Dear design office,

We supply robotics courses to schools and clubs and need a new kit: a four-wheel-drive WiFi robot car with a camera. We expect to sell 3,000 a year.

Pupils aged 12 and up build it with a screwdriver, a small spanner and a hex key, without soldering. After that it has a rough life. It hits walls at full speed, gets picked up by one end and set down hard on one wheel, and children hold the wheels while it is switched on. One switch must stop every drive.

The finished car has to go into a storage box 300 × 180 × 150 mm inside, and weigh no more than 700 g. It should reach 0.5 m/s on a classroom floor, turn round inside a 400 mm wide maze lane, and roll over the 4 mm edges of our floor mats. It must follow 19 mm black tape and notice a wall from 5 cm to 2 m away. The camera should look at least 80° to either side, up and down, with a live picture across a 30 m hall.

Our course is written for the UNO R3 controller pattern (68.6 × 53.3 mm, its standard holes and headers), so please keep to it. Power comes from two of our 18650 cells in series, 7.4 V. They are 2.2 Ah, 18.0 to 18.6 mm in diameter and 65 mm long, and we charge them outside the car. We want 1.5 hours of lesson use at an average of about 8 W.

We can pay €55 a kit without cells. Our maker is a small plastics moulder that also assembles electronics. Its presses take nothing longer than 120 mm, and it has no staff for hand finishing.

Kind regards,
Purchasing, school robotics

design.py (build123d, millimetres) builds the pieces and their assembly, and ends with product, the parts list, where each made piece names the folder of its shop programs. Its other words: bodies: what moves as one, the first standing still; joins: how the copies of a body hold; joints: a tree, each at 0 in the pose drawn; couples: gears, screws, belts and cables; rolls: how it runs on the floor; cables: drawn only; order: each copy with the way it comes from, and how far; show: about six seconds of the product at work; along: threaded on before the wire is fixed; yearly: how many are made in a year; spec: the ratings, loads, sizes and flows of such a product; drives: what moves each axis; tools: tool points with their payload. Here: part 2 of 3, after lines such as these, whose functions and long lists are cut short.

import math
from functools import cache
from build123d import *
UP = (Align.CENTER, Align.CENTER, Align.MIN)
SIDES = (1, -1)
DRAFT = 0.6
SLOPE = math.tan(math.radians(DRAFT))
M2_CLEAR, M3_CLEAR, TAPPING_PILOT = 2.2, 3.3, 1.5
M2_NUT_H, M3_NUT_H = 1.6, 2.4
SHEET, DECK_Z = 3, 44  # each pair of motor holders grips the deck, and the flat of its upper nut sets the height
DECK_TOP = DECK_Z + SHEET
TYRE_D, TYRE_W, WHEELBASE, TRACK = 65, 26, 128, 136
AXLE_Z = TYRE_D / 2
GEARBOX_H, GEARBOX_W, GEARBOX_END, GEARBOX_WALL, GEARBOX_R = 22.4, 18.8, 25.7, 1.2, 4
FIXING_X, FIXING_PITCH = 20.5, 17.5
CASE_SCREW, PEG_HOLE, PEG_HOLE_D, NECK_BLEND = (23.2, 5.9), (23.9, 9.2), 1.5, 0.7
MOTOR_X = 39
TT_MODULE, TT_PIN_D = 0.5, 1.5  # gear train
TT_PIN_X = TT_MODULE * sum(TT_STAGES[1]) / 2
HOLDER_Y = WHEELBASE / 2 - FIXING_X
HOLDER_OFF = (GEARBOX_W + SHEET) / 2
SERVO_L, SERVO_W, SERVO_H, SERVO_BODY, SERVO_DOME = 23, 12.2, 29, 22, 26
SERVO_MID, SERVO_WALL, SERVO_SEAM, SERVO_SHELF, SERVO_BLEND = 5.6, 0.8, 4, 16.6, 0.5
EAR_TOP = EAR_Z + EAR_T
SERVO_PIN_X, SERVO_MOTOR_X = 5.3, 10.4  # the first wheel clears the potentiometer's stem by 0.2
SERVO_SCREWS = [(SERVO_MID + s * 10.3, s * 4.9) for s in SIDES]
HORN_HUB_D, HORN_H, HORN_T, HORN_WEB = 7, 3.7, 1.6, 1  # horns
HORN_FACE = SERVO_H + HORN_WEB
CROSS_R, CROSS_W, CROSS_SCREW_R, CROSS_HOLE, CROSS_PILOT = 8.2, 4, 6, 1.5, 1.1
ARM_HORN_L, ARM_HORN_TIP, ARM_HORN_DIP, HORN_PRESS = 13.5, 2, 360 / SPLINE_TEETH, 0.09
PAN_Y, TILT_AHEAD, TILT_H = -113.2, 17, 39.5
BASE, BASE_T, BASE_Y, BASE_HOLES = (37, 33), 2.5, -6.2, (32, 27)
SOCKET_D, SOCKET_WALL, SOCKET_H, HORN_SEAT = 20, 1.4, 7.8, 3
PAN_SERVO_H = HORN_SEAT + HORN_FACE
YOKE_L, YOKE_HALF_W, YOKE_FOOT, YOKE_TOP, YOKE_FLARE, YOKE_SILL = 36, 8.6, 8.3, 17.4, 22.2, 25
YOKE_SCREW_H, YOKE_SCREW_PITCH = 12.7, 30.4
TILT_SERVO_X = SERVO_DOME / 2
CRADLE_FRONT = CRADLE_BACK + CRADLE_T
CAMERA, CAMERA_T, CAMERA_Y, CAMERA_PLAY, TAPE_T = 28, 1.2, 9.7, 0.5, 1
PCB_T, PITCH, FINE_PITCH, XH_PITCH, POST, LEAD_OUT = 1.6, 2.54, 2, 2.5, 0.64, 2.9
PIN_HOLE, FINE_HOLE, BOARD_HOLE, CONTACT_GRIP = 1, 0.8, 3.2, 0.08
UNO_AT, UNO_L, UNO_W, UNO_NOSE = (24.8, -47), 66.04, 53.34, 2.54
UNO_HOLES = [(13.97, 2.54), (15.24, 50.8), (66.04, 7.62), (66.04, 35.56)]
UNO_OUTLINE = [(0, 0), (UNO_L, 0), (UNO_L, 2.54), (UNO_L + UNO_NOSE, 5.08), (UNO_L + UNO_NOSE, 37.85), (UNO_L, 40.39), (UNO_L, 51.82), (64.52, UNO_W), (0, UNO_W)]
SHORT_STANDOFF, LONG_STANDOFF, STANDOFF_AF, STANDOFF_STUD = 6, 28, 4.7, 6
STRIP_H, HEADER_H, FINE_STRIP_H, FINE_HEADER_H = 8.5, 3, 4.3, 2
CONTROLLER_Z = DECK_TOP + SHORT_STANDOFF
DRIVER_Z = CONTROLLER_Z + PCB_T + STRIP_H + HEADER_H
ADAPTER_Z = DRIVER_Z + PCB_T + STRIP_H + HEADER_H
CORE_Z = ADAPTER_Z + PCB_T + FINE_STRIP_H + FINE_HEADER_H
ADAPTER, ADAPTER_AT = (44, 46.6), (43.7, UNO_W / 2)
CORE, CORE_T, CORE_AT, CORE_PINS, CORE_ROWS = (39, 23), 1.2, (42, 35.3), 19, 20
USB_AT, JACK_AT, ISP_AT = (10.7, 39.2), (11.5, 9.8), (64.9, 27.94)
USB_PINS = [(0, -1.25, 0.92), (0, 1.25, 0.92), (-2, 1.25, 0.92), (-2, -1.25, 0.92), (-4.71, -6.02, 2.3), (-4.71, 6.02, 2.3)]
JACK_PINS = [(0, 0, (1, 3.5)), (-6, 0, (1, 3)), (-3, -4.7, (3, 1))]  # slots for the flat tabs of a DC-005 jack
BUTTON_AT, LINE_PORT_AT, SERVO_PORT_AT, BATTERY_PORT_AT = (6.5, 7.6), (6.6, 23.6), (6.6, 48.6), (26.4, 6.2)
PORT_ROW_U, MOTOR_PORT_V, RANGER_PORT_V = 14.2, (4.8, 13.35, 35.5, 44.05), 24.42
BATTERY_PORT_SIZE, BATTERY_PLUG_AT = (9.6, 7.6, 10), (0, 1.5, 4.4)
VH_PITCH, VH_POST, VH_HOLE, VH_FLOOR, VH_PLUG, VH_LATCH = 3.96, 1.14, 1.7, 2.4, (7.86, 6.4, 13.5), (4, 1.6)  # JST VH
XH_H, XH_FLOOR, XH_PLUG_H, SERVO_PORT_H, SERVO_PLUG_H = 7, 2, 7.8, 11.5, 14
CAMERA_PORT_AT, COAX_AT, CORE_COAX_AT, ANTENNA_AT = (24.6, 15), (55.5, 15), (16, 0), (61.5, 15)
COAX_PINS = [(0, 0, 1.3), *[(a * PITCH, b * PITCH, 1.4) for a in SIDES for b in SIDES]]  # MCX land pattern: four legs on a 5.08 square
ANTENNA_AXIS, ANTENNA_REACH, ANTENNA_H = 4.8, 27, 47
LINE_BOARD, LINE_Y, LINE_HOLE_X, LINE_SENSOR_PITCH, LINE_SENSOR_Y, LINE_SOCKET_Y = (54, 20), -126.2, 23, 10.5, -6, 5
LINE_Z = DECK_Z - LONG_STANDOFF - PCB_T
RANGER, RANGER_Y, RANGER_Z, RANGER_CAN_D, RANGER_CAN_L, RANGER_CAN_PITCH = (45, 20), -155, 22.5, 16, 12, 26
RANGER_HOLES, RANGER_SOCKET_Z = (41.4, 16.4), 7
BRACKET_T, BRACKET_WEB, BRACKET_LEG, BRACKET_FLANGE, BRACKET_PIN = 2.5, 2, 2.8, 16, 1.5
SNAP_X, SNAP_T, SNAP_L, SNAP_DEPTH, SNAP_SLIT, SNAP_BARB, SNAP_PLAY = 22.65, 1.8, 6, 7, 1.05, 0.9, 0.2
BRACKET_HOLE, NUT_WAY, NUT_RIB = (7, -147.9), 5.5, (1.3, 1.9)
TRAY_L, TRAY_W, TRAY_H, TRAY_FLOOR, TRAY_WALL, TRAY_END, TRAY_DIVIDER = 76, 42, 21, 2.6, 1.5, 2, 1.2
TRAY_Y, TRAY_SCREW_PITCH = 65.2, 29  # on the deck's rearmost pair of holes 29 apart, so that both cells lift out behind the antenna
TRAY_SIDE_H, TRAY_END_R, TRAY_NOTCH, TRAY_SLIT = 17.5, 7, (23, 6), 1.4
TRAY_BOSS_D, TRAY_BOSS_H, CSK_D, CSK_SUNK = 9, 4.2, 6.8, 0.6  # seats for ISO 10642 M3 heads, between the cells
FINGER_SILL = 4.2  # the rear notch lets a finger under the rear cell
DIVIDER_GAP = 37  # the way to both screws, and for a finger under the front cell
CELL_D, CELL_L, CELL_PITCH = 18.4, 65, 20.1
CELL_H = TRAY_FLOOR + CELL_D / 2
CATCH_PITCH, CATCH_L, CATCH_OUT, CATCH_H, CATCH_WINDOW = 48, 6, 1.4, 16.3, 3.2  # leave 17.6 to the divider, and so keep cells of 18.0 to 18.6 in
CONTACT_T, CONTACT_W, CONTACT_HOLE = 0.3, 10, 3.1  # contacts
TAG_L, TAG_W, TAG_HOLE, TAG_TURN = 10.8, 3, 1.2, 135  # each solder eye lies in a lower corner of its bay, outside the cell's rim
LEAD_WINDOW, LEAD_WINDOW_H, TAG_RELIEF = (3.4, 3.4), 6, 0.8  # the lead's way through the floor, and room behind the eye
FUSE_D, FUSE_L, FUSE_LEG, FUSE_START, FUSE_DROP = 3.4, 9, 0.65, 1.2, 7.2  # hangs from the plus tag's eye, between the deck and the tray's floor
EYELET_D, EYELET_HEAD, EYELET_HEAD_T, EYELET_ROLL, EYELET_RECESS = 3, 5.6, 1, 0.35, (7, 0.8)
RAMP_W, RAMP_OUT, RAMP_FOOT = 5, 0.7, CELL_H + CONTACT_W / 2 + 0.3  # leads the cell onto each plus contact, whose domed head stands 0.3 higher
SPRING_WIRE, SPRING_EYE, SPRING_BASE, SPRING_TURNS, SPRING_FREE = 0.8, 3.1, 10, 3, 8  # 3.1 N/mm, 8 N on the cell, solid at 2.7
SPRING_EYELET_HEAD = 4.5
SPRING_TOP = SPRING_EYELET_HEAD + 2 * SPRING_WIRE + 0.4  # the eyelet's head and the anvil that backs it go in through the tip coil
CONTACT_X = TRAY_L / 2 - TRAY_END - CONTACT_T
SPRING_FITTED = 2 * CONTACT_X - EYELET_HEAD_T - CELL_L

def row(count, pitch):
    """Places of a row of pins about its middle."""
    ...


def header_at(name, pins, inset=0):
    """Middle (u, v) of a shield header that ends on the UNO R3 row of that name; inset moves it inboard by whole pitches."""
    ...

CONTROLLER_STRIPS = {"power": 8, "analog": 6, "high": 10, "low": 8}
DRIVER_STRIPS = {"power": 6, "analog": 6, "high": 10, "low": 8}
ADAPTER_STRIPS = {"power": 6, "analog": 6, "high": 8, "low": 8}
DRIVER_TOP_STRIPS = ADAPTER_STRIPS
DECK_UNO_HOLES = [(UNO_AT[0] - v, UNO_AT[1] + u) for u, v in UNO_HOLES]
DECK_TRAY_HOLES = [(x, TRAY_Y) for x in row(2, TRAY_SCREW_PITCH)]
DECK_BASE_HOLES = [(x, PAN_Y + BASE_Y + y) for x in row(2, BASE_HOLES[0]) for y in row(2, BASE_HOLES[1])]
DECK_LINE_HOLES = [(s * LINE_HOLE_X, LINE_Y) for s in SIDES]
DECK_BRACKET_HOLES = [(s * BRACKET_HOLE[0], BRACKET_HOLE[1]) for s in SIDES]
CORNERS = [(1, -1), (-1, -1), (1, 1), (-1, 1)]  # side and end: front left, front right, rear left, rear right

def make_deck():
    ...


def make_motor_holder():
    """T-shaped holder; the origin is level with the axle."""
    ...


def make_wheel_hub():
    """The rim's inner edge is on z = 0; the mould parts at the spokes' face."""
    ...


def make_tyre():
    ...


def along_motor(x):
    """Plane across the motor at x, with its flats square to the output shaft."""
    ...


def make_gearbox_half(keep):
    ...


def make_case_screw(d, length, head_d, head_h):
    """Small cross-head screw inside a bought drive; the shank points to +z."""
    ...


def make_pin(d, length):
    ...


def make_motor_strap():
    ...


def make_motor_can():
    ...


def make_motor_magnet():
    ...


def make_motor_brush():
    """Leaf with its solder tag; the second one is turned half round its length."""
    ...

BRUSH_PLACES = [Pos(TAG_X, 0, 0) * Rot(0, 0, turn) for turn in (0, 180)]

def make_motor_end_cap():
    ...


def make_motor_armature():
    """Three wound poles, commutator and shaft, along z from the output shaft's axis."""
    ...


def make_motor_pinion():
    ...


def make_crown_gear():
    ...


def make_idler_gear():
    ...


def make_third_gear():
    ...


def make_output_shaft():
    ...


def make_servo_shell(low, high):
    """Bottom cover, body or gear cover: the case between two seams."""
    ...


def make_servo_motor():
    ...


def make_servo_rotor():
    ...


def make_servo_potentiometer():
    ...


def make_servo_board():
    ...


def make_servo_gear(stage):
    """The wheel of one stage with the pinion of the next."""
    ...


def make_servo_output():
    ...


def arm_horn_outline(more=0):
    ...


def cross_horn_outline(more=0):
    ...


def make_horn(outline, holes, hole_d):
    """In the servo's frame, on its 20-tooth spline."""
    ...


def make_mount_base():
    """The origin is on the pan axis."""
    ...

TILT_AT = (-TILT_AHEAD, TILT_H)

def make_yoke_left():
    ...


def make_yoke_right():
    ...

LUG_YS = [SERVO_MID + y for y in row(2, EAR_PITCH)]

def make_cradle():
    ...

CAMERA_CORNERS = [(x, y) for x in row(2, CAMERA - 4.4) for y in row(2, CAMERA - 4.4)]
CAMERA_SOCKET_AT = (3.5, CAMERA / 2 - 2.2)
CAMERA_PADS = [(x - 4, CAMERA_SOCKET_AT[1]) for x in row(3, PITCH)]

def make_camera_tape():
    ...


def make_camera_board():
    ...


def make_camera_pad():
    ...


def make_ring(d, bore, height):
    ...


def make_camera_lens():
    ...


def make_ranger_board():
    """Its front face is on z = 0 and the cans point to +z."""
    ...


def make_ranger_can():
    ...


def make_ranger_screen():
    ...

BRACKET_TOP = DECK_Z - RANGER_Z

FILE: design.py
def make_ranger_bracket():
    """The HC-SR04 sits on four pins against two legs, and two hooks keep it there; the origin is the middle of its front face."""
    seat, under, width = Plane.XZ.offset(-PCB_T), BRACKET_TOP - BRACKET_T, 2 * (SNAP_X + SNAP_T)
    foot, leg_pitch = -RANGER[1] / 2, 2 * (SNAP_X - SNAP_SLIT) - BRACKET_LEG
    hanging = (Align.CENTER, Align.MAX)
    with BuildPart() as bracket:
        with BuildSketch(seat):  # legs, which take a knock on the cans
            with Locations([(x, under + 1) for x in row(2, leg_pitch)]):
                Rectangle(BRACKET_LEG, under + 1 - foot, align=hanging)
        extrude(amount=-BRACKET_FLANGE, taper=DRAFT)
        with BuildSketch(Plane.YZ):
            Polygon((PCB_T, foot), (PCB_T + BRACKET_LEG, foot), (PCB_T + BRACKET_FLANGE - 1, under), (PCB_T + BRACKET_FLANGE - 1, BRACKET_TOP), (PCB_T, BRACKET_TOP), align=None)
        extrude(amount=width, both=True, mode=Mode.INTERSECT)
        for places, size, depth in (([(0, BRACKET_TOP)], (width, BRACKET_T), BRACKET_FLANGE),  # flange under the deck
                                    ([(0, under + 1)], (leg_pitch, under - RANGER[1] / 2), BRACKET_WEB),  # web over the board
                                    ([(x, under + 1) for x in row(2, width - SNAP_T)], (SNAP_T, under + 1 + SNAP_L / 2), SNAP_DEPTH),  # spring arms
                                    ([(x + s * (NUT_WAY + NUT_RIB[0]) / 2, under + 1) for x, y in DECK_BRACKET_HOLES for s in SIDES], (NUT_RIB[0], NUT_RIB[1] + 1), 9)):  # keep the M3 nuts from turning
            with BuildSketch(seat):
                with Locations(places):
                    Rectangle(*size, align=hanging)
            extrude(amount=-depth, taper=DRAFT)
        with BuildSketch():  # hooks
            nose = [(0, PCB_T), (0, -SNAP_PLAY), (-SNAP_BARB, -SNAP_PLAY), (-SNAP_BARB, -0.5), (0.3, -1.4), (SNAP_T, -1.4), (SNAP_T, PCB_T)]
            for s in SIDES:
                Polygon(*[(s * (SNAP_X + x), y) for x, y in nose[::s]], align=None)
        extrude(amount=SNAP_L / 2, both=True)
        with Locations([seat * Pos(x, z) for x in row(2, RANGER_HOLES[0]) for z in row(2, RANGER_HOLES[1])]):
            Cone(BRACKET_PIN / 2, BRACKET_PIN / 2 - 0.1, PCB_T + 0.6, align=UP)
        with Locations([(x, y - RANGER_Y, BRACKET_TOP) for x, y in DECK_BRACKET_HOLES]):
            Hole(M3_CLEAR / 2, BRACKET_T + 0.1)
    return bracket.part


# ---------------------------------------------------------------- battery holder

CELL_YS = row(2, CELL_PITCH)
PLUS_ENDS = list(zip(SIDES, CELL_YS))  # the end and the bay of each plus contact
TAG_EYE_Y = CELL_PITCH / 2 + TAG_L * math.sin(math.radians(TAG_TURN))


def catch_windows():
    """Room under the catches, which the mould's lower half forms through the floor."""
    wall = TRAY_W / 2 - TRAY_WALL
    with BuildPart() as windows:
        for x in row(2, CATCH_PITCH):
            with BuildSketch(Plane.YZ.offset(x)):
                for s in SIDES:
                    outline = [(wall - CATCH_WINDOW, 0), (wall + 0.3, 0), (wall + (CATCH_H - TRAY_FLOOR) * SLOPE, CATCH_H - 1.5), (wall - CATCH_OUT, CATCH_H), (wall - CATCH_WINDOW + 0.8, CATCH_H)]
                    Polygon(*[(s * y, z) for y, z in outline[::s]], align=None)
            extrude(amount=CATCH_L, both=True)
        with BuildSketch(Plane.XZ):
            with Locations([(x, 0) for x in row(2, CATCH_PITCH)]):
                Trapezoid(CATCH_L + 1.8, CATCH_H, 86.5, align=(Align.CENTER, Align.MIN))
        extrude(amount=TRAY_W, both=True, mode=Mode.INTERSECT)
    return windows.part


def end_wall_at(z):
    """x of an end wall's inner face at that height."""
    return TRAY_L / 2 - TRAY_END + (z - TRAY_FLOOR) * SLOPE


def contact_windows():
    """Room under the ramps and round the solder eyes, which the mould's lower half forms through the floor."""
    with BuildPart() as windows:
        for s, y in PLUS_ENDS:
            with BuildSketch():
                with Locations((s * (end_wall_at(RAMP_FOOT) + RAMP_FOOT * SLOPE - CATCH_WINDOW / 2), y)):
                    Rectangle(CATCH_WINDOW, RAMP_W + 2)
            with BuildSketch(Plane.XY.offset(RAMP_FOOT)):
                with Locations((s * (end_wall_at(RAMP_FOOT) - CATCH_WINDOW / 3), y)):
                    Rectangle(2 * CATCH_WINDOW / 3, RAMP_W + 0.2)
            loft(ruled=True)
        with BuildSketch():
            with Locations([(end_wall_at(TRAY_FLOOR) + TAG_RELIEF, s * TAG_EYE_Y) for s in SIDES]):
                Rectangle(*LEAD_WINDOW, align=(Align.MAX, Align.CENTER))
        extrude(amount=LEAD_WINDOW_H, taper=3)
    return windows.part


def make_battery_tray():
    inner_l, inner_w = TRAY_L - 2 * TRAY_END, TRAY_W - 2 * TRAY_WALL
    screws = [(x, y - TRAY_Y) for x, y in DECK_TRAY_HOLES]
    with BuildPart() as tray:
        with BuildSketch():
            Rectangle(TRAY_L, TRAY_W)
        extrude(amount=TRAY_H, taper=DRAFT)
        with BuildSketch(Plane.XY.offset(TRAY_FLOOR)):
            Rectangle(inner_l, inner_w)
        extrude(amount=TRAY_H, taper=-DRAFT, mode=Mode.SUBTRACT)
        fillet(tray.faces().filter_by(Plane.XY).sort_by(Axis.Z)[1].edges(), TRAY_WALL / 3)
        with BuildSketch(Plane.XZ):  # low side walls with a finger notch, and slits beside the ends
            lean, low = end_wall_at, TRAY_SIDE_H - TRAY_NOTCH[1]
            half = [(TRAY_NOTCH[0] / 2 - 0.2, low), (TRAY_NOTCH[0] / 2, TRAY_SIDE_H), (lean(low) - TRAY_SLIT - 0.2, TRAY_SIDE_H), (lean(low) - TRAY_SLIT, low), (lean(low), low), (lean(TRAY_H + 1), TRAY_H + 1)]
            Polygon(*half, *[(-x, z) for x, z in half[::-1]], align=None)
        extrude(amount=TRAY_W, both=True, mode=Mode.SUBTRACT)
        fillet(tray.edges().filter_by(Axis.X).group_by(Axis.Z)[-1], TRAY_END_R)
        with BuildSketch(Plane.XZ):  # the rear notch goes deeper
            half = [(TRAY_NOTCH[0] / 2 - 0.5, FINGER_SILL), (TRAY_NOTCH[0] / 2 - 0.2, low)]
            Polygon(*half, *[(-x, z) for x, z in half[::-1]], align=None)
        extrude(amount=-TRAY_W, mode=Mode.SUBTRACT)
        with BuildSketch(Plane.XY.offset(TRAY_FLOOR)):  # divider; it stops short of the contact link
            with Locations((1.5, 0)):
                Rectangle(inner_l - 1, TRAY_DIVIDER)
        extrude(amount=TRAY_SIDE_H - TRAY_FLOOR, taper=DRAFT)
        with BuildSketch(Plane.XY.offset(TRAY_BOSS_H)):
            Rectangle(DIVIDER_GAP, 2 * TRAY_DIVIDER)
        extrude(amount=TRAY_H, taper=-1, mode=Mode.SUBTRACT)
        with BuildSketch(Plane.XY.offset(TRAY_BOSS_H)):  # screw bosses
            with Locations(screws):
                Circle(TRAY_BOSS_D / 2)
        extrude(amount=TRAY_FLOOR - TRAY_BOSS_H, taper=-5)
        for s, y in PLUS_ENDS:  # ramps
            with BuildSketch(Plane.XZ.offset(-y)):
                face, back = CONTACT_X - RAMP_OUT, end_wall_at(TRAY_H) + 0.3
                outline = [(face - SLOPE, RAMP_FOOT - 0.5), (back, RAMP_FOOT - 0.5), (back, TRAY_H), (end_wall_at(TRAY_H), TRAY_H), (face, RAMP_FOOT + 0.5)]
                Polygon(*[(s * x, z) for x, z in outline[::s]], align=None)
            extrude(amount=RAMP_W / 2, both=True)
        add(contact_windows(), mode=Mode.SUBTRACT)
        for x in row(2, CATCH_PITCH):  # catches over the cells
            with BuildSketch(Plane.YZ.offset(x)):
                for s in SIDES:
                    outline = [(0.4, CATCH_H - 2), (0.4, TRAY_SIDE_H), (-0.4, TRAY_SIDE_H), (-CATCH_OUT, CATCH_H + 0.4), (-CATCH_OUT, CATCH_H - 2)]
                    Polygon(*[(s * (inner_w / 2 + y), z) for y, z in outline[::s]], align=None)
            extrude(amount=CATCH_L / 2 - 0.1, both=True)
        add(catch_windows(), mode=Mode.SUBTRACT)
        with Locations([(x, y, TRAY_BOSS_H - CSK_SUNK) for x, y in screws]):
            CounterSinkHole(M3_CLEAR / 2, CSK_D / 2, TRAY_BOSS_H, 90)
            Cone(CSK_D / 2, CSK_D / 2 + 0.1, CSK_SUNK, align=UP, mode=Mode.SUBTRACT)
        for s in SIDES:  # eyelet holes in round recesses
            with Locations([Plane((s * TRAY_L / 2, y, CELL_H), z_dir=(s, 0, 0)) for y in CELL_YS]):
                CounterBoreHole(CONTACT_HOLE / 2, EYELET_RECESS[0] / 2, EYELET_RECESS[1], TRAY_END + 0.5)
    return tray.part


def make_contact_link():
    with BuildPart() as link:
        with BuildSketch():
            SlotCenterToCenter(CELL_PITCH, CONTACT_W)
        extrude(amount=CONTACT_T)
        with GridLocations(CELL_PITCH, 0, 2, 1):
            Hole(CONTACT_HOLE / 2)
    return link.part


def make_contact_tag():
    with BuildPart() as tag:
        with BuildSketch() as plan:
            Circle(CONTACT_W / 2)
            with Locations((0, TAG_L / 2)):
                SlotCenterToCenter(TAG_L, TAG_W, rotation=90)
            fillet([v for v in plan.vertices() if 1 < v.Y < CONTACT_W / 2], 1)
        extrude(amount=CONTACT_T)
        Hole(CONTACT_HOLE / 2)
        with Locations((0, TAG_L)):
            Hole(TAG_HOLE / 2)
    return tag.part


def make_fuse():
    """Axial fuse in a shrink sleeve; the origin is on the plus tag's solder eye, x points ahead and y up."""
    with BuildPart() as fuse:
        with Locations((0, -FUSE_DROP / 2, FUSE_LEG / 2)):  # leg, down through the tray's floor
            Box(FUSE_LEG, FUSE_DROP + FUSE_LEG, FUSE_LEG)
        with Locations((FUSE_START / 2, -FUSE_DROP, FUSE_LEG / 2)):
            Box(FUSE_START + FUSE_LEG, FUSE_LEG, FUSE_LEG)
        with Locations(Plane.YZ.offset(FUSE_START) * Pos(-FUSE_DROP, FUSE_LEG / 2)):
            Cylinder(FUSE_D / 2, FUSE_L, align=UP)
    return fuse.part


def make_eyelet(head=EYELET_HEAD, under_head=0):
    """As set, with a domed head; z = 0 is the contact's face and +z points into the tray. under_head: the spring's wire, if it holds one."""
    r, bore, top = EYELET_D / 2, EYELET_D / 2 - 0.35, under_head + EYELET_HEAD_T
    outside = -(CONTACT_T + TRAY_END - EYELET_RECESS[1])
    with BuildPart() as eyelet:
        with BuildSketch(Plane.XZ):
            with BuildLine():
                Polyline((r, top), (bore, top), (bore, outside - EYELET_ROLL), (r + 0.8, outside - EYELET_ROLL), (r + 0.8, outside), (r, outside), (r, under_head), (head / 2, under_head))
                SagittaArc((head / 2, under_head), (r, top), -0.15)
            make_face()
        revolve(axis=Axis.Z)
    return eyelet.part


def make_contact_spring():
    """Conical coil at its fitted length; its wire starts in a flat eye that lies under the eyelet's head."""
    eye, base, top = (SPRING_EYE + SPRING_WIRE) / 2, (SPRING_BASE - SPRING_WIRE) / 2, (SPRING_TOP - SPRING_WIRE) / 2
    low, high = SPRING_WIRE / 2, SPRING_FITTED - SPRING_WIRE / 2
    stages = [(0.75, eye, eye, low, low), (0.5, eye, base, low, low), (1 / 3, base, base, low, low), (SPRING_TURNS, base, top, low, high), (1 / 3, top, top, high, high)]  # turns, radii and heights
    points, turned = [Vector(eye, 0, low)], 0
    for turns, r0, r1, z0, z1 in stages:
        steps = round(12 * turns)
        points += [Vector(r0 + (r1 - r0) * k / steps, 0, z0 + (z1 - z0) * k / steps).rotate(Axis.Z, 360 * turned + 30 * k) for k in range(1, steps + 1)]
        turned += turns
    with BuildPart() as spring:
        with BuildLine():
            wire = Spline(points)
        with BuildSketch(Plane(wire @ 0, z_dir=wire % 0)):
            Circle(SPRING_WIRE / 2)
        sweep(is_frenet=True)
    return spring.part


def make_cell():
    """18650 cell."""
    with BuildPart() as cell:
        Cylinder(CELL_D / 2, CELL_L - 1.2, align=UP)
        chamfer(cell.edges().filter_by(GeomType.CIRCLE), 0.45)
        Cylinder(3.3, CELL_L, align=UP)
    return cell.part


# ---------------------------------------------------------------- circuit boards

def pins_at(at, count, pitch, d=PIN_HOLE, across=False):
    """Holes (u, v, d) for a row of pins along u, or across the board."""
    return [(at[0] + (0 if across else k), at[1] + (k if across else 0), d) for k in row(count, pitch)]


def strip_holes(strips, inset=0):
    return {name: pins_at(header_at(name, pins, inset), pins, PITCH) for name, pins in strips.items()}


def shifted(at, pins):
    return [(at[0] + u, at[1] + v, d) for u, v, d in pins]


def bare_board(outline, table):
    """A hole's size is its diameter, or for a slot its lengths along u and v."""
    holes = [hole for part in table.values() for hole in part]
    with BuildPart() as board:
        with BuildSketch():
            add(outline)
            for d in dict.fromkeys(d for u, v, d in holes):
                with Locations([(u, v) for u, v, size in holes if size == d]):
                    if isinstance(d, tuple):
                        SlotOverall(max(d), min(d), rotation=0 if d[0] > d[1] else 90, mode=Mode.SUBTRACT)
                    else:
                        Circle(d / 2, mode=Mode.SUBTRACT)
        extrude(amount=PCB_T)
    return board.part


def uno_outline():
    with BuildSketch() as outline:
        Polygon(*UNO_OUTLINE, align=None)
    return outline.sketch


def double_row(at):
    return [hole for u in row(2, PITCH) for hole in pins_at((at[0] + u, at[1]), 3, PITCH, across=True)]


CORE_STRIPS_AT = [(CORE_AT[0], CORE_AT[1] + v) for v in row(2, CORE_ROWS)]
LINE_SENSORS_AT = [(x, LINE_SENSOR_Y) for x in row(3, LINE_SENSOR_PITCH)]
SENSOR_PINS = [(-1.4, 1, FINE_HOLE), (-1.4, -1, FINE_HOLE), (1.4, 1, FINE_HOLE), (1.4, -1, FINE_HOLE)]
CONTROLLER_HOLES = {**strip_holes(CONTROLLER_STRIPS), "usb": shifted(USB_AT, USB_PINS), "jack": shifted(JACK_AT, JACK_PINS), "isp": double_row(ISP_AT),
                    "screws": [(u, v, BOARD_HOLE) for u, v in UNO_HOLES]}
DRIVER_HOLES = {**strip_holes(DRIVER_STRIPS), **{f"{name} top": holes for name, holes in strip_holes(DRIVER_TOP_STRIPS, 1).items()},
                **{f"motor {k}": pins_at((PORT_ROW_U, v), 2, XH_PITCH, across=True) for k, v in enumerate(MOTOR_PORT_V, 1)},
                "ranger": pins_at((PORT_ROW_U, RANGER_PORT_V), 4, XH_PITCH, across=True), "line": pins_at(LINE_PORT_AT, 5, XH_PITCH, across=True),
                "battery": pins_at(BATTERY_PORT_AT, 2, VH_PITCH, VH_HOLE), "servos": double_row(SERVO_PORT_AT)}
ADAPTER_HOLES = {**strip_holes(ADAPTER_STRIPS, 1), "antenna": shifted(ANTENNA_AT, COAX_PINS),
                 **{f"core {k}": pins_at(at, CORE_PINS, FINE_PITCH, FINE_HOLE) for k, at in enumerate(CORE_STRIPS_AT, 1)}}
LINE_HOLES = {"socket": pins_at((0, LINE_SOCKET_Y), 5, -XH_PITCH), "screws": [(s * LINE_HOLE_X, 0, BOARD_HOLE) for s in SIDES],
              **{f"sensor {k}": shifted(at, SENSOR_PINS) for k, at in enumerate(LINE_SENSORS_AT, 1)}}


def make_controller_board():
    return bare_board(uno_outline(), CONTROLLER_HOLES)


def make_driver_board():
    return bare_board(uno_outline(), DRIVER_HOLES)


def make_wifi_adapter_board():
    with BuildSketch() as outline:
        with Locations(ADAPTER_AT):
            Rectangle(*ADAPTER)
    return bare_board(outline.sketch, ADAPTER_HOLES)


def make_line_board():
    with BuildSketch() as outline:
        SlotOverall(*LINE_BOARD)
    return bare_board(outline.sketch, LINE_HOLES)


# ---------------------------------------------------------------- bought parts on the boards; each stands on z = 0

def make_socket_strip(pins, pitch=PITCH, height=STRIP_H, post=POST):
    with BuildPart() as strip:
        Box(pins * pitch, pitch, height, align=UP)
        with GridLocations(pitch, 0, pins, 1):
            with Locations((0, 0, -LEAD_OUT)):
                Box(post, post / 2, LEAD_OUT, align=UP)
            with Locations((0, 0, 0.2 * height)):
                Box(post, post - CONTACT_GRIP, height, align=UP, mode=Mode.SUBTRACT)
    return strip.part


def make_pin_header(pins, rows=1):
    with BuildPart() as header:
        Box(pins * PITCH, rows * PITCH, HEADER_H, align=UP)
        with Locations((0, 0, -LEAD_OUT)):
            with GridLocations(PITCH, PITCH, pins, rows):
                Box(POST, POST, LEAD_OUT + HEADER_H + 5.5, align=UP)
    return header.part


def xh_plug_outline(pins):
    with BuildSketch() as outline:
        with Locations((0, -0.5)):
            Rectangle((pins - 1) * XH_PITCH + 3.2, 4.1)
        with Locations([(x, 1.9) for x in row(2, (pins - 1) * XH_PITCH)]):  # keys
            Rectangle(1, 0.9)
    return outline.sketch


def make_xh_socket(pins):
    """JST XH top-entry socket."""
    with BuildPart() as socket:
        with Locations((0, -0.525, 0)):
            Box((pins - 1) * XH_PITCH + 4.9, 5.75, XH_H, align=UP)
        extrude(Plane.XY.offset(XH_FLOOR) * xh_plug_outline(pins), XH_H, mode=Mode.SUBTRACT)
        with Locations([(x, 0, -LEAD_OUT) for x in row(pins, XH_PITCH)]):
            Box(POST, POST, LEAD_OUT + XH_H - 0.6, align=UP)
    return socket.part


BATTERY_PLUG = Pos(*BATTERY_PLUG_AT) * Rot(90, 0, 0)


def vh_plug_outline():
    with BuildSketch() as outline:
        Rectangle(*VH_PLUG[:2])
        with Locations((0, VH_PLUG[1] / 2)):  # latch, which also keys it
            Rectangle(*VH_LATCH, align=(Align.CENTER, Align.MIN))
    return outline.sketch


def make_battery_socket():
    """Side-entry socket for a JST VH two-way plug; its mouth faces -y."""
    depth = BATTERY_PORT_SIZE[1]
    with BuildPart() as socket:
        with Locations((0, BATTERY_PLUG_AT[1], 0)):
            Box(*BATTERY_PORT_SIZE, align=(Align.CENTER, Align.MAX, Align.MIN))
        extrude(BATTERY_PLUG * Pos(0, 0, VH_FLOOR) * vh_plug_outline(), depth, mode=Mode.SUBTRACT)
        with Locations([BATTERY_PLUG * Pos(x, 0, 1) for x in row(2, VH_PITCH)]):
            Box(VH_POST, VH_POST, depth - 1, align=UP)
        add_legs(pins_at((0, 0), 2, VH_PITCH, VH_HOLE))
    return socket.part


def make_battery_plug():
    """JST VH plug."""
    with BuildPart() as plug:
        extrude(Plane.XY.offset(VH_FLOOR) * vh_plug_outline(), VH_PLUG[2])
        with Locations([(x, 0, 0) for x in row(2, VH_PITCH)]):
            Box(VH_POST, VH_POST - CONTACT_GRIP, BATTERY_PORT_SIZE[1] + 1, align=UP, mode=Mode.SUBTRACT)
    return plug.part


def make_xh_plug(pins):
    """JST XH plug, in the socket's frame."""
    with BuildPart() as plug:
        extrude(Plane.XY.offset(XH_FLOOR) * xh_plug_outline(pins), XH_PLUG_H)
        with Locations([(x, 0, 0) for x in row(pins, XH_PITCH)]):
            Box(POST, POST - CONTACT_GRIP, XH_H, align=UP, mode=Mode.SUBTRACT)
    return plug.part


def servo_plug_outline():
    with BuildSketch() as outline:
        Rectangle(3 * PITCH, PITCH - 0.04)
        chamfer(outline.vertices().group_by(Axis.X)[0], 0.7)  # key
    return outline.sketch


def make_servo_port():
    """Shrouded header for two servo plugs."""
    with BuildPart() as port:
        Box(3 * PITCH + 1.4, 2 * PITCH + 1.8, SERVO_PORT_H, align=UP)
        for y in row(2, PITCH):
            extrude(Pos(0, y, 2.5) * servo_plug_outline(), SERVO_PORT_H, mode=Mode.SUBTRACT)
        with Locations((0, 0, SERVO_PORT_H)):
            Box(3 * PITCH - 2, 1, 2 * (SERVO_PORT_H - 2.5), mode=Mode.SUBTRACT)
            Box(1.2, 4 * PITCH, 11, mode=Mode.SUBTRACT)
        with Locations((0, 0, -LEAD_OUT)):
            with GridLocations(PITCH, PITCH, 3, 2):
                Box(POST, POST, LEAD_OUT + 8.5, align=UP)
    return port.part


def make_servo_plug():
    with BuildPart() as plug:
        extrude(Plane.XY.offset(2.5) * servo_plug_outline(), SERVO_PLUG_H)
        with GridLocations(PITCH, 0, 3, 1):
            Box(POST, POST - CONTACT_GRIP, 9, align=UP, mode=Mode.SUBTRACT)
    return plug.part


SH_AXIS, SH_PLUG_END = 1.5, 4


def make_sh_socket():
    """JST SH five-way side-entry socket; its mouth faces +y."""
    with BuildPart() as socket:
        Box(7, 4.2, 2.9, align=UP)
        with Locations((0, 1, SH_AXIS)):
            Box(6 - CONTACT_GRIP, 4.2, 2, mode=Mode.SUBTRACT)
    return socket.part


def make_sh_plug():
    with BuildPart() as plug:
        with Locations((0, SH_PLUG_END, SH_AXIS)):
            Box(6, SH_PLUG_END + 1.1, 2, align=(Align.CENTER, Align.MAX, Align.CENTER))
            Box(7, 1.2, 2.6, align=(Align.CENTER, Align.MAX, Align.CENTER))
    return plug.part


def add_legs(pins):
    """Round legs for the holes (x, y, d), and flat tabs for the slots, of a part that is being built."""
    for x, y, d in pins:
        with Locations((x, y, -LEAD_OUT)):
            if isinstance(d, tuple):
                Box(d[0] - 0.6, d[1] - 0.6, LEAD_OUT + 1, align=UP)
            else:
                Cylinder(d / 2 - 0.15, LEAD_OUT + 1, align=UP)


def make_usb_socket():
    """USB type B; its mouth faces -x."""
    mouth = -14.7
    with BuildPart() as usb:
        with Locations((mouth, 0, 0)):
            Box(16, 12, 10.6, align=(Align.MIN, Align.CENTER, Align.MIN))
        with BuildSketch(Plane.YZ.offset(mouth)) as opening:
            with Locations((0, 5.5)):
                Rectangle(8.45, 7.8)
                chamfer(opening.vertices().group_by(Axis.Y)[-1], 1.5)
                Rectangle(5.6, 3.2, mode=Mode.SUBTRACT)
        extrude(amount=9, mode=Mode.SUBTRACT)
        add_legs(USB_PINS)
    return usb.part


def make_power_jack():
    """5.5 x 2.1 barrel jack; its mouth faces -x."""
    mouth, axis = -13.4, 6.3
    with BuildPart() as jack:
        with BuildSketch(Plane.YZ.offset(mouth)):
            Rectangle(9, axis, align=(Align.CENTER, Align.MIN))
            with Locations((0, axis)):
                Circle(4.1)
        extrude(amount=14.2)
        with Locations((mouth, 0, 0)):
            Box(3.5, 9, 10.8, align=(Align.MIN, Align.CENTER, Align.MIN))
        with BuildSketch(Plane.YZ.offset(mouth)):
            with Locations((0, axis)):
                Circle(3.15)
                Circle(1, mode=Mode.SUBTRACT)
        extrude(amount=10, mode=Mode.SUBTRACT)
        with Locations((*JACK_PINS[2][:2], 0)):  # seat of the side tab
            Box(3.6, 0.8, 4, align=UP)
        add_legs(JACK_PINS)
    return jack.part


def make_button_body():
    with BuildPart() as body:
        Box(7, 7, 7, align=UP)
        with Locations((0, 0, 2)):
            Box(3.7, 3.7, 5, align=UP, mode=Mode.SUBTRACT)
    return body.part


def make_button_stem():
    with BuildPart() as stem:
        with Locations((0, 0, 2)):
            Box(3.7, 3.7, 7.5, align=UP)
        chamfer(stem.faces().sort_by(Axis.Z)[-1].edges(), 0.3)
    return stem.part


def make_line_sensor():
    """ITR20001 reflex sensor."""
    with BuildPart() as sensor:
        Box(6.4, 4.9, 5.8, align=UP)
        with Locations([(x, 0, 5.6) for x in row(2, 2.8)]):
            Sphere(1.25)
        add_legs(SENSOR_PINS)
    return sensor.part


def make_core_board():
    with BuildPart() as board:
        Box(*CORE, CORE_T, align=UP)
    return board.part


def make_core_header():
    """Hangs under the core board."""
    with BuildPart() as header:
        Box(CORE_PINS * FINE_PITCH, FINE_PITCH, FINE_HEADER_H, align=UP)
        with GridLocations(FINE_PITCH, 0, CORE_PINS, 1):
            Box(0.5, 0.5, FINE_HEADER_H + 3.2, align=UP)
    return header.part


def make_core_chip():
    with BuildPart() as chip:
        Box(11, 11, 1, align=UP)
    return chip.part


def make_coax_socket():
    """U.FL socket with the pigtail's plug on it."""
    with BuildPart() as socket:
        Box(2.6, 2.6, 0.4, align=UP)
        Cylinder(1.1, 2.2, align=UP)
    return socket.part


def make_antenna_jack():
    """MCX elbow jack; its mouth faces +x."""
    with BuildPart() as jack:
        Box(6.4, 6.4, 1, align=UP)
        Cylinder(1.8, ANTENNA_AXIS, align=UP)
        with Locations((0, 0, ANTENNA_AXIS)):
            Box(5, 5, 5)
        with Locations(Plane.YZ.offset(2.5) * Pos(0, ANTENNA_AXIS)):
            Cylinder(1.8, 4, align=UP)
        add_legs(COAX_PINS)
    return jack.part


def make_antenna():
    """In the jack's frame."""
    with BuildPart() as antenna:
        with Locations((ANTENNA_REACH, 0, ANTENNA_AXIS - 2.4)):
            Cone(2.5, 1.6, ANTENNA_H, align=UP)
        fillet(antenna.edges().sort_by(Axis.Z)[-1], 1.4)
        with Locations(Plane.YZ.offset(2.5) * Pos(0, ANTENNA_AXIS)):
            Cylinder(2.6, 8.5, align=UP)
            Cylinder(1.9, ANTENNA_REACH - 2.5, align=UP)
            Cylinder(1.8 - CONTACT_GRIP / 2, 4, align=UP, mode=Mode.SUBTRACT)
    return antenna.part


# ---------------------------------------------------------------- fasteners

def make_pan_screw(d, length, head_d, head_h, point=0):
    """Cross-recessed pan head; with a point it cuts its own thread."""
    with BuildPart() as screw:
        with BuildSketch(Plane.XZ):
            with BuildLine():
                tip = [(0.1 * d, -length), (d / 2, point - length)] if point else [(0.38 * d, -length), (d / 2, 0.12 * d - length)]
                Polyline((0.29 * head_d, head_h), (0, head_h), (0, -length), *tip, (d / 2, 0), (head_d / 2, 0), (head_d / 2, 0.42 * head_h))
                SagittaArc((head_d / 2, 0.42 * head_h), (0.29 * head_d, head_h), -0.1 * head_h)
            make_face()
        revolve(axis=Axis.Z)
        with Locations((0, 0, head_h)):
            for turn in (0, 90):
                Box(0.5 * head_d, 0.12 * head_d, 1.1 * head_h, rotation=(0, 0, turn), mode=Mode.SUBTRACT)
    return screw.part


def make_countersunk_screw(d, length):
    with BuildPart() as screw:
        with BuildSketch(Plane.XZ):
            Polygon((0, 0), (0, -length), (0.4 * d, -length), (d / 2, 0.1 * d - length), (d / 2, -0.62 * d), (1.12 * d, 0), align=None)
        revolve(axis=Axis.Z)
        with BuildSketch():
            RegularPolygon(1, 6, major_radius=False)
        extrude(amount=-1.1, mode=Mode.SUBTRACT)
    return screw.part


def make_nut(d, flats, height):
    with BuildPart() as nut:
        with BuildSketch():
            RegularPolygon(flats / 2, 6, major_radius=False)
        extrude(amount=height)
        with BuildSketch(Plane.XZ):
            Polygon((d / 2, 0), (flats / 2, 0), (0.6 * flats, 0.06 * flats), (0.6 * flats, height - 0.06 * flats), (flats / 2, height), (d / 2, height), align=None)
        revolve(axis=Axis.Z, mode=Mode.INTERSECT)
    return nut.part


STANDOFF_BORE = 5.2


def make_standoff(length):
    """M3 male-female; the stud points to -z."""
    with BuildPart() as standoff:
        with BuildSketch():
            RegularPolygon(STANDOFF_AF / 2, 6, major_radius=False)
        extrude(amount=length)
        with Locations((0, 0, -STANDOFF_STUD)):
            Cylinder(1.5, STANDOFF_STUD, align=UP)
        with Locations((0, 0, length)):
            Hole(1.5, STANDOFF_BORE)
    return standoff.part


# ---------------------------------------------------------------- places

def frame(origin, x_dir, z_dir):
    return Plane(origin, x_dir=x_dir, z_dir=z_dir).location


def on_stack(z, at=(0, 0), turn=0):
    return Pos(*UNO_AT, z) * Rot(0, 0, 90) * Pos(*at) * Rot(0, 0, turn)


def strips(table, pins, z, inset=0):
    return [on_stack(z, header_at(name, n, inset)) for name, n in table.items() if n == pins]


FLIP = Rot(180, 0, 0)
MOTORS = [frame((side * MOTOR_X, end * WHEELBASE / 2, AXLE_Z), (0, -end, 0), (side, 0, 0)) for side, end in CORNERS]
ROTORS = [m * along_motor(0).location for m in MOTORS]
WHEELS = [frame((side * (TRACK - TYRE_W) / 2, end * WHEELBASE / 2, AXLE_Z), (0, 1, 0), (side, 0, 0)) for side, end in CORNERS]
HOLDERS = [frame((side * (MOTOR_X + s * HOLDER_OFF) - SHEET / 2, end * HOLDER_Y, AXLE_Z), (0, 1, 0), (1, 0, 0)) for side, end in CORNERS for s in SIDES]
MOTOR_BOLTS = [m * Pos(FIXING_X, y, GEARBOX_W / 2 + SHEET) for m in MOTORS for y in row(2, FIXING_PITCH)]
MOUNT = Pos(0, PAN_Y, DECK_TOP)
CRADLE = MOUNT * Pos(0, *TILT_AT) * Rot(90, 0, 0)
PAN_SERVO = MOUNT * frame((0, 0, PAN_SERVO_H), (0, 1, 0), (0, 0, -1))
TILT_SERVO = MOUNT * frame((TILT_SERVO_X, *TILT_AT), (0, 0, 1), (-1, 0, 0))
SERVOS = [PAN_SERVO, TILT_SERVO]
CAMERA_BOARD = CRADLE * Pos(0, CAMERA_Y, CRADLE_FRONT + TAPE_T)
RANGER_BOARD = Pos(0, RANGER_Y, RANGER_Z) * Rot(90, 0, 0)
TRAY = Pos(0, TRAY_Y, DECK_TOP + SHORT_STANDOFF)
CONTACTS = [TRAY * frame((s * CONTACT_X, y, CELL_H), (0, -s, 0), (-s, 0, 0)) for s in (-1, 1) for y in CELL_YS]  # link end first
PLUS_CONTACTS, MINUS_CONTACTS = CONTACTS[1:3], [CONTACTS[3], CONTACTS[0]]
TAGS = [contact * Rot(0, 0, s * TAG_TURN) for contact, s in zip(CONTACTS[2:], (-1, 1))]
FUSE = TAGS[0] * Pos(0, TAG_L) * Rot(0, 0, TAG_TURN)
ON_CONTROLLER, ON_DRIVER, ON_ADAPTER = CONTROLLER_Z + PCB_T, DRIVER_Z + PCB_T, ADAPTER_Z + PCB_T
LINE = Pos(0, LINE_Y, LINE_Z)
CORE_BOARD = on_stack(CORE_Z, CORE_AT)
MOTOR_PORTS = [on_stack(ON_DRIVER, (PORT_ROW_U, MOTOR_PORT_V[k]), 90) for k in (0, 3, 1, 2)]
RANGER_PORTS = [on_stack(ON_DRIVER, (PORT_ROW_U, RANGER_PORT_V), 90), RANGER_BOARD * Pos(0, RANGER_SOCKET_Z, -PCB_T) * Rot(0, 180, 0)]
LINE_PORTS = [on_stack(ON_DRIVER, LINE_PORT_AT, 90), LINE * Pos(0, LINE_SOCKET_Y, PCB_T) * Rot(0, 0, 180)]
BATTERY_PORT = on_stack(ON_DRIVER, BATTERY_PORT_AT)
SERVO_PORT = on_stack(ON_DRIVER, SERVO_PORT_AT, 90)
SERVO_PLUGS = [SERVO_PORT * Pos(0, y) for y in row(2, PITCH)]
CAMERA_PORTS = [on_stack(ON_ADAPTER, CAMERA_PORT_AT, 90), CAMERA_BOARD * Pos(*CAMERA_SOCKET_AT, CAMERA_T)]
COAX_PORTS = [on_stack(ON_ADAPTER, COAX_AT), CORE_BOARD * Pos(*CORE_COAX_AT, CORE_T)]
ANTENNA = on_stack(ON_ADAPTER, ANTENNA_AT)
STANDOFFS = [Pos(x, y, DECK_TOP) for x, y in DECK_UNO_HOLES + DECK_TRAY_HOLES]
LINE_STANDOFFS = [Pos(x, y, DECK_Z) * FLIP for x, y in DECK_LINE_HOLES]
M3_NUTS = ([bolt * Pos(0, 0, -GEARBOX_W - 2 * SHEET - M3_NUT_H) for bolt in MOTOR_BOLTS]
           + [place * Pos(0, 0, -SHEET - M3_NUT_H) * Rot(0, 0, 90) for place in STANDOFFS + LINE_STANDOFFS]
           + [Pos(x, y, DECK_Z - BRACKET_T - M3_NUT_H) * Rot(0, 0, 90) for x, y in DECK_BRACKET_HOLES])
BOARD_SCREWS = [Pos(x, y, ON_CONTROLLER) for x, y in DECK_UNO_HOLES] + [Pos(x, y, LINE_Z) * FLIP for x, y in DECK_LINE_HOLES]


def each(places, piece):
    return [place * piece for place in places]


def within(outer, inner):
    return [a * b for a in outer for b in inner]


if __name__ == "__main__":
    assembly = Compound(children=[
        Pos(0, 0, DECK_Z) * make_deck(),  # Deck-1
        *each(HOLDERS, make_motor_holder()),  # Motor holder
        *each(WHEELS, make_wheel_hub()),  # Wheel hub
        *each(within(WHEELS, [Pos(0, 0, TYRE_W / 2)]), make_tyre()),  # Tyre
        *each(MOTORS, make_gearbox_half(Keep.TOP)),  # Gearbox outer half
        *each(MOTORS, make_gearbox_half(Keep.BOTTOM)),  # Gearbox inner half
        *each(within(MOTORS, [Pos(CASE_SCREW[0], s * CASE_SCREW[1], 2 - GEARBOX_W / 2) for s in SIDES]), make_case_screw(1.8, 13, 3.2, 1.4)),  # Gearbox screw

        *each(within(MOTORS, [Pos(TT_PIN_X, 0, 0.4 - GEARBOX_W / 2)]), make_pin(TT_PIN_D, GEARBOX_W - 0.8)),  # Gearbox pin
        *each(MOTORS, make_motor_strap()),  # Motor strap
        *each(MOTORS, make_motor_can()),  # Motor can
        *each(within(MOTORS, [Pos(), FLIP]), make_motor_magnet()),  # Motor magnet
        *each(MOTORS, make_motor_end_cap()),  # Motor end cap
        *each(within(MOTORS, BRUSH_PLACES), make_motor_brush()),  # Motor brush
        *each(ROTORS, make_motor_armature()),  # Motor armature
        *each(ROTORS, make_motor_pinion()),  # Motor pinion
        *each(within(MOTORS, [Pos(TT_PIN_X, 0)]), make_crown_gear()),  # Crown gear
        *each(MOTORS, make_idler_gear()),  # Idler gear
        *each(within(MOTORS, [Pos(TT_PIN_X, 0)]), make_third_gear()),  # Third gear
        *each(MOTORS, make_output_shaft()),  # Output shaft
        *each(MOTOR_BOLTS, make_pan_screw(3, 30, 5.6, 2.4)),  # Motor screw
        *each(M3_NUTS, make_nut(3, 5.5, M3_NUT_H)),  # M3 nut
        MOUNT * make_mount_base(),  # Mount base-1
        MOUNT * make_yoke_left(),  # Yoke left-1
        MOUNT * make_yoke_right(),  # Yoke right-1
        CRADLE * make_cradle(),  # Cradle-1
        *each(SERVOS, make_servo_shell(0, SERVO_SEAM)),  # Servo bottom cover
        *each(SERVOS, make_servo_shell(SERVO_SEAM, EAR_TOP)),  # Servo body
        *each(SERVOS, make_servo_shell(EAR_TOP, SERVO_H)),  # Servo gear cover
        *each(within(SERVOS, [Pos(x, y, 0.7) for x, y in SERVO_SCREWS]), make_case_screw(1, 19.5, 1.7, 0.6)),  # Servo case screw
        *each(within(SERVOS, [Pos(SERVO_MOTOR_X, 0)]), make_servo_motor()),  # Servo motor
        *each(within(SERVOS, [Pos(SERVO_MOTOR_X, 0)]), make_servo_rotor()),  # Servo rotor
        *each(SERVOS, make_servo_potentiometer()),  # Servo potentiometer
        *each(SERVOS, make_servo_board()),  # Servo control board
        *each(within(SERVOS, [Pos(SERVO_PIN_X, 0, SERVO_SHELF)]), make_pin(0.9, SERVO_DOME - 0.4 - SERVO_SHELF)),  # Servo gear pin
        *each(within(SERVOS, [Pos(SERVO_PIN_X, 0)]), make_servo_gear(0)),  # Servo first gear
        *each(SERVOS, make_servo_gear(1)),  # Servo second gear
        *each(within(SERVOS, [Pos(SERVO_PIN_X, 0)]), make_servo_gear(2)),  # Servo third gear
        *each(SERVOS, make_servo_output()),  # Servo output gear
        PAN_SERVO * make_horn(cross_horn_outline(), row(2, 2 * CROSS_SCREW_R), CROSS_HOLE),  # Cross horn-1
        TILT_SERVO * Rot(0, 0, 90 + ARM_HORN_DIP) * make_horn(arm_horn_outline(), [5.5 + 2 * k for k in range(5)], 1),  # Arm horn-1
        *each(within(SERVOS, [Pos(0, 0, HORN_FACE)]), make_pan_screw(2, 4, 4, 1.6)),  # Shaft screw
        *each([MOUNT * Pos(0, s * CROSS_SCREW_R, HORN_SEAT + HORN_T) for s in SIDES], make_pan_screw(1.4, 4.5, 2.7, 1.16, 1.12)),  # Horn screw
        *each([MOUNT * Pos(YOKE_HALF_W, SERVO_MID + y, YOKE_SCREW_H) * Rot(0, 90, 0) for y in row(2, YOKE_SCREW_PITCH)], make_pan_screw(2, 16, 3.8, 1.66, 1.6)),  # Yoke screw
        *each([TILT_SERVO * Pos(y, 0, EAR_TOP) for y in LUG_YS], make_pan_screw(2, 6.5, 3.8, 1.66, 1.6)),  # Cradle screw
        *each([Pos(x, y, DECK_TOP + BASE_T) for x, y in DECK_BASE_HOLES], make_pan_screw(2, 10, 4, 1.6)),  # Base screw
        *each([Pos(x, y, DECK_Z - M2_NUT_H) for x, y in DECK_BASE_HOLES], make_nut(2, 4, M2_NUT_H)),  # M2 nut
        CAMERA_BOARD * Pos(0, 0, -TAPE_T) * make_camera_tape(),  # Camera tape-1
        CAMERA_BOARD * make_camera_board(),  # Camera board-1
        *each([CAMERA_BOARD * Pos(x, y) for x, y in CAMERA_CORNERS], make_ring(3.6, 2, CAMERA_T)),  # Camera corner pad
        *each([CAMERA_BOARD * Pos(x, y, CAMERA_T) for x, y in CAMERA_PADS], make_camera_pad()),  # Camera solder pad
        CAMERA_BOARD * Pos(0, 0, CAMERA_T + 4.2) * make_ring(7, 4.4, 1),  # Camera lens ring-1
        CAMERA_BOARD * Pos(0, 0, CAMERA_T + 4.2) * make_camera_lens(),  # Camera lens-1
        Pos(0, RANGER_Y, RANGER_Z) * make_ranger_bracket(),  # Ranger bracket-1
        RANGER_BOARD * make_ranger_board(),  # Ranger board-1
        *each([RANGER_BOARD * Pos(x, 0) for x in row(2, RANGER_CAN_PITCH)], make_ranger_can()),  # Ranger can
        *each([RANGER_BOARD * Pos(x, 0, RANGER_CAN_L - 1.2) for x in row(2, RANGER_CAN_PITCH)], make_ranger_screen()),  # Ranger screen
        *each([Pos(x, y, DECK_TOP) for x, y in DECK_BRACKET_HOLES], make_pan_screw(3, 12, 5.6, 2.4)),  # Bracket screw
        *each(STANDOFFS, make_standoff(SHORT_STANDOFF)),  # Short standoff
        *each(LINE_STANDOFFS, make_standoff(LONG_STANDOFF)),  # Long standoff
        *each(BOARD_SCREWS, make_pan_screw(3, 6, 4.4, 1.6)),  # Board screw
        TRAY * make_battery_tray(),  # Battery tray-1
        *each([Pos(x, y, DECK_TOP + SHORT_STANDOFF + TRAY_BOSS_H - CSK_SUNK - 0.04) for x, y in DECK_TRAY_HOLES], make_countersunk_screw(3, 8)),  # Tray screw
        TRAY * frame((-CONTACT_X, 0, CELL_H), (0, 1, 0), (-1, 0, 0)) * make_contact_link(),  # Contact link-1
        *each(within(TAGS, [Pos(0, 0, -CONTACT_T)]), make_contact_tag()),  # Contact tag
        FUSE * make_fuse(),  # Fuse-1
        *each(PLUS_CONTACTS, make_eyelet()),  # Eyelet
        *each(MINUS_CONTACTS, make_eyelet(SPRING_EYELET_HEAD, SPRING_WIRE)),  # Spring eyelet
        *each(MINUS_CONTACTS, make_contact_spring()),  # Contact spring
        *each(within(MINUS_CONTACTS, [Pos(0, 0, SPRING_FITTED)]), make_cell()),  # Cell
        on_stack(CONTROLLER_Z) * make_controller_board(),  # Controller board-1
        on_stack(DRIVER_Z) * make_driver_board(),  # Driver board-1
        on_stack(ADAPTER_Z) * make_wifi_adapter_board(),  # WiFi adapter board-1
        LINE * make_line_board(),  # Line board-1
        *each(strips(CONTROLLER_STRIPS, 6, ON_CONTROLLER) + strips(DRIVER_TOP_STRIPS, 6, ON_DRIVER, 1), make_socket_strip(6)),  # Socket strip 6
        *each(strips(CONTROLLER_STRIPS, 8, ON_CONTROLLER) + strips(DRIVER_TOP_STRIPS, 8, ON_DRIVER, 1), make_socket_strip(8)),  # Socket strip 8
        *each(strips(CONTROLLER_STRIPS, 10, ON_CONTROLLER), make_socket_strip(10)),  # Socket strip 10
        *each(within(strips(DRIVER_STRIPS, 6, DRIVER_Z) + strips(ADAPTER_STRIPS, 6, ADAPTER_Z, 1), [FLIP]), make_pin_header(6)),  # Pin header 6
        *each(within(strips(DRIVER_STRIPS, 8, DRIVER_Z) + strips(ADAPTER_STRIPS, 8, ADAPTER_Z, 1), [FLIP]), make_pin_header(8)),  # Pin header 8
        *each(within(strips(DRIVER_STRIPS, 10, DRIVER_Z), [FLIP]), make_pin_header(10)),  # Pin header 10
        on_stack(ON_CONTROLLER, ISP_AT, 90) * make_pin_header(3, 2),  # Programming header-1
        on_stack(ON_CONTROLLER, USB_AT) * make_usb_socket(),  # USB socket-1
        on_stack(ON_CONTROLLER, JACK_AT) * make_power_jack(),  # Power jack-1
        on_stack(ON_DRIVER, BUTTON_AT) * make_button_body(),  # Power button-1
        on_stack(ON_DRIVER, BUTTON_AT) * make_button_stem(),  # Power button stem-1
        *each(MOTOR_PORTS, make_xh_socket(2)),  # Motor socket
        *each(MOTOR_PORTS, make_xh_plug(2)),  # Motor plug
        BATTERY_PORT * make_battery_socket(),  # Battery socket-1
        BATTERY_PORT * BATTERY_PLUG * make_battery_plug(),  # Battery plug-1
        *each(RANGER_PORTS, make_xh_socket(4)),  # Ranger socket
        *each(RANGER_PORTS, make_xh_plug(4)),  # Ranger plug
        *each(LINE_PORTS, make_xh_socket(5)),  # Line socket
        *each(LINE_PORTS, make_xh_plug(5)),  # Line plug
        SERVO_PORT * make_servo_port(),  # Servo socket-1
        *each(SERVO_PLUGS, make_servo_plug()),  # Servo plug
        *each(CAMERA_PORTS, make_sh_socket()),  # Camera socket
        *each(CAMERA_PORTS, make_sh_plug()),  # Camera plug
        *each([LINE * Pos(*at) * FLIP for at in LINE_SENSORS_AT], make_line_sensor()),  # Line sensor
        *each([on_stack(ON_ADAPTER, at) for at in CORE_STRIPS_AT], make_socket_strip(CORE_PINS, FINE_PITCH, FINE_STRIP_H, 0.5)),  # Core socket strip
        CORE_BOARD * make_core_board(),  # WiFi core board-1
        *each([on_stack(CORE_Z, at) * FLIP for at in CORE_STRIPS_AT], make_core_header()),  # WiFi core header
        *each([CORE_BOARD * Pos(u, 0, CORE_T) for u in (-10, 4)], make_core_chip()),  # WiFi core chip
        *each(COAX_PORTS, make_coax_socket()),  # Coax socket
        ANTENNA * make_antenna_jack(),  # Antenna jack-1
        ANTENNA * make_antenna(),  # Antenna-1
    ])


# ---------------------------------------------------------------- the product

def spot(place, *point):
    return [round(v, 2) for v in (place * Pos(*point)).position]


def way(place, *direction):
    return [round(v, 4) for v in (place * Pos(*direction)).position - place.position]


def named(piece, *numbers):
    return [f"{piece}-{n}" for n in numbers]


def span(piece, first, last):
    return named(piece, *range(first, last + 1))


def put(copies, source, travel=30):
    return {"put": [copies] if isinstance(copies, str) else copies, "from": list(source), "travel": travel}


def group(name, first, *steps):
    return {"group": name, "steps": [{"put": [first] if isinstance(first, str) else first}, *steps]}


def made(folder, material, finish, **more):
    return {"folder": folder, "material": material, "finish": finish, **more}


def bought(name, material, finish, grams, **more):
    return {"bought": name, "material": material, "finish": finish, "grams": grams, **more}


def thread(male, d, pitch, start, end):
    return {"male": male, "d": d, "pitch": pitch, "from": [0, 0, start], "to": [0, 0, end]}


BLACK, WHITE, YELLOW, BLUE = "#17181a plastic", "#eef0f2 plastic", "#e3cc1c plastic", "#0a3cf0 plastic"
GREY_BLACK, BOARD_BLUE, BOARD_GREEN = "#36383c plastic", "#0b5fc4 plastic", "#1c6b1f plastic"
TT = "TT gear motor 6 V 240 rpm with 1:48 gearbox"
SG90 = "SG90 micro servo 5 V 0.147 N m with gearbox and potentiometer"
CAMERA_UNIT, RANGER_UNIT = "USB camera module 5 MP 5 V 0.6 W, 28 x 28", "HC-SR04 ultrasonic ranger 5 V 15 mA"
CORE_UNIT, BUTTON_UNIT = "WiFi core module 3.3 V 0.45 W, 39 x 23", "latching push switch 7 x 7, 30 V 0.1 A"
standoff = lambda length, grams: bought(f"brass standoff M3x{length}+6 male-female", "brass C360", "brass", grams,
                                        threads=[thread(True, 3, 0.5, 0, -STANDOFF_STUD), thread(False, 3, 0.5, length, length - STANDOFF_BORE)])

pieces = {
    "Deck": made("deck", "PETG", "#2c2e32 plastic"),
    "Motor holder": made("motor_holder", "PETG", "#2c2e32 plastic"),
    "Wheel hub": made("wheel_hub", "ABS", "#e6d335 plastic"),
    "Tyre": made("tyre", "rubber NR", "black rubber"),
    "Mount base": made("mount_base", "ABS", GREY_BLACK),
    "Yoke left": made("yoke_left", "ABS", GREY_BLACK),
    "Yoke right": made("yoke_right", "ABS", GREY_BLACK),
    "Cradle": made("cradle", "ABS", GREY_BLACK),
    "Ranger bracket": made("ranger_bracket", "ABS", GREY_BLACK),
    "Battery tray": made("battery_tray", "ABS", "#272b33 plastic"),
    "Contact link": made("contact_link", "brass C260", "nickel"),
    "Contact tag": made("contact_tag", "brass C260", "nickel"),
    "Controller board": made("controller_board", "FR4", BOARD_BLUE),
    "Driver board": made("driver_board", "FR4", BOARD_BLUE),
    "WiFi adapter board": made("wifi_adapter_board", "FR4", BOARD_GREEN),
    "Line board": made("line_board", "FR4", BOARD_BLUE),
    "Gearbox outer half": bought(TT, "ABS", YELLOW, 3.6),
    "Gearbox inner half": bought(TT, "ABS", YELLOW, 3.6),
    "Gearbox screw": bought(TT, "steel", "zinc steel", 0.3),
    "Gearbox pin": bought(TT, "steel", "steel", 0.25),
    "Motor strap": bought(TT, "PVC", "clear", 0.4),
    "Motor can": bought(TT, "steel", "blackened steel", 5.5),
    "Motor magnet": bought(TT, "ferrite", "dark grey paint", 2),
    "Motor end cap": bought(TT, "PA6", "#d5dde8 plastic", 1),
    "Motor brush": bought(TT, "phosphor bronze", "brass", 0.05),
    "Motor armature": bought(TT, "copper", "copper", 7.5),
    "Motor pinion": bought(TT, "acetal (POM)", WHITE, 0.05),
    "Crown gear": bought(TT, "acetal (POM)", WHITE, 0.55),
    "Idler gear": bought(TT, "acetal (POM)", WHITE, 1.2),
    "Third gear": bought(TT, "acetal (POM)", WHITE, 0.7),
    "Output shaft": bought(TT, "acetal (POM)", WHITE, 1.4),
    "Servo bottom cover": bought(SG90, "PC", BLUE, 0.5),
    "Servo body": bought(SG90, "PC", BLUE, 1.4),
    "Servo gear cover": bought(SG90, "PC", BLUE, 0.6),
    "Servo case screw": bought(SG90, "steel", "zinc steel", 0.15),
    "Servo motor": bought(SG90, "steel", "steel", 2.4),
    "Servo rotor": bought(SG90, "copper", "copper", 1.5),
    "Servo potentiometer": bought(SG90, "PBT-GF30", "#d98a4a plastic", 0.7),
    "Servo control board": bought(SG90, "FR4", BOARD_GREEN, 0.6),
    "Servo gear pin": bought(SG90, "steel", "steel", 0.05),
    "Servo first gear": bought(SG90, "acetal (POM)", WHITE, 0.1),
    "Servo second gear": bought(SG90, "acetal (POM)", WHITE, 0.1),
    "Servo third gear": bought(SG90, "acetal (POM)", WHITE, 0.1),
    "Servo output gear": bought(SG90, "acetal (POM)", WHITE, 0.4, threads=[thread(False, 2, 0.4, SERVO_H, SERVO_H - 4.5)]),
    "Cross horn": bought("SG90 cross horn, trimmed", "PA6", WHITE, 0.3),
    "Arm horn": bought("SG90 single-arm horn", "PA6", WHITE, 0.3),
    "Camera tape": bought("double-sided foam tape 20 x 24 x 1", "foam", "black rubber", 0.1),
    "Camera board": bought(CAMERA_UNIT, "FR4", "#2e2f33 plastic", 3),
    "Camera corner pad": bought(CAMERA_UNIT, "copper", "brass", 0.02),
    "Camera solder pad": bought(CAMERA_UNIT, "copper", "brass", 0.005),
    "Camera lens ring": bought(CAMERA_UNIT, "aluminium", "chrome", 0.1),
    "Camera lens": bought(CAMERA_UNIT, "glass", "clear", 0.05),
    "Ranger board": bought(RANGER_UNIT, "FR4", BOARD_BLUE, 3.6),
    "Ranger can": bought(RANGER_UNIT, "aluminium", "chrome", 2.1),
    "Ranger screen": bought(RANGER_UNIT, "steel", "grey paint", 0.1),
    "WiFi core board": bought(CORE_UNIT, "FR4", BOARD_GREEN, 2.8),
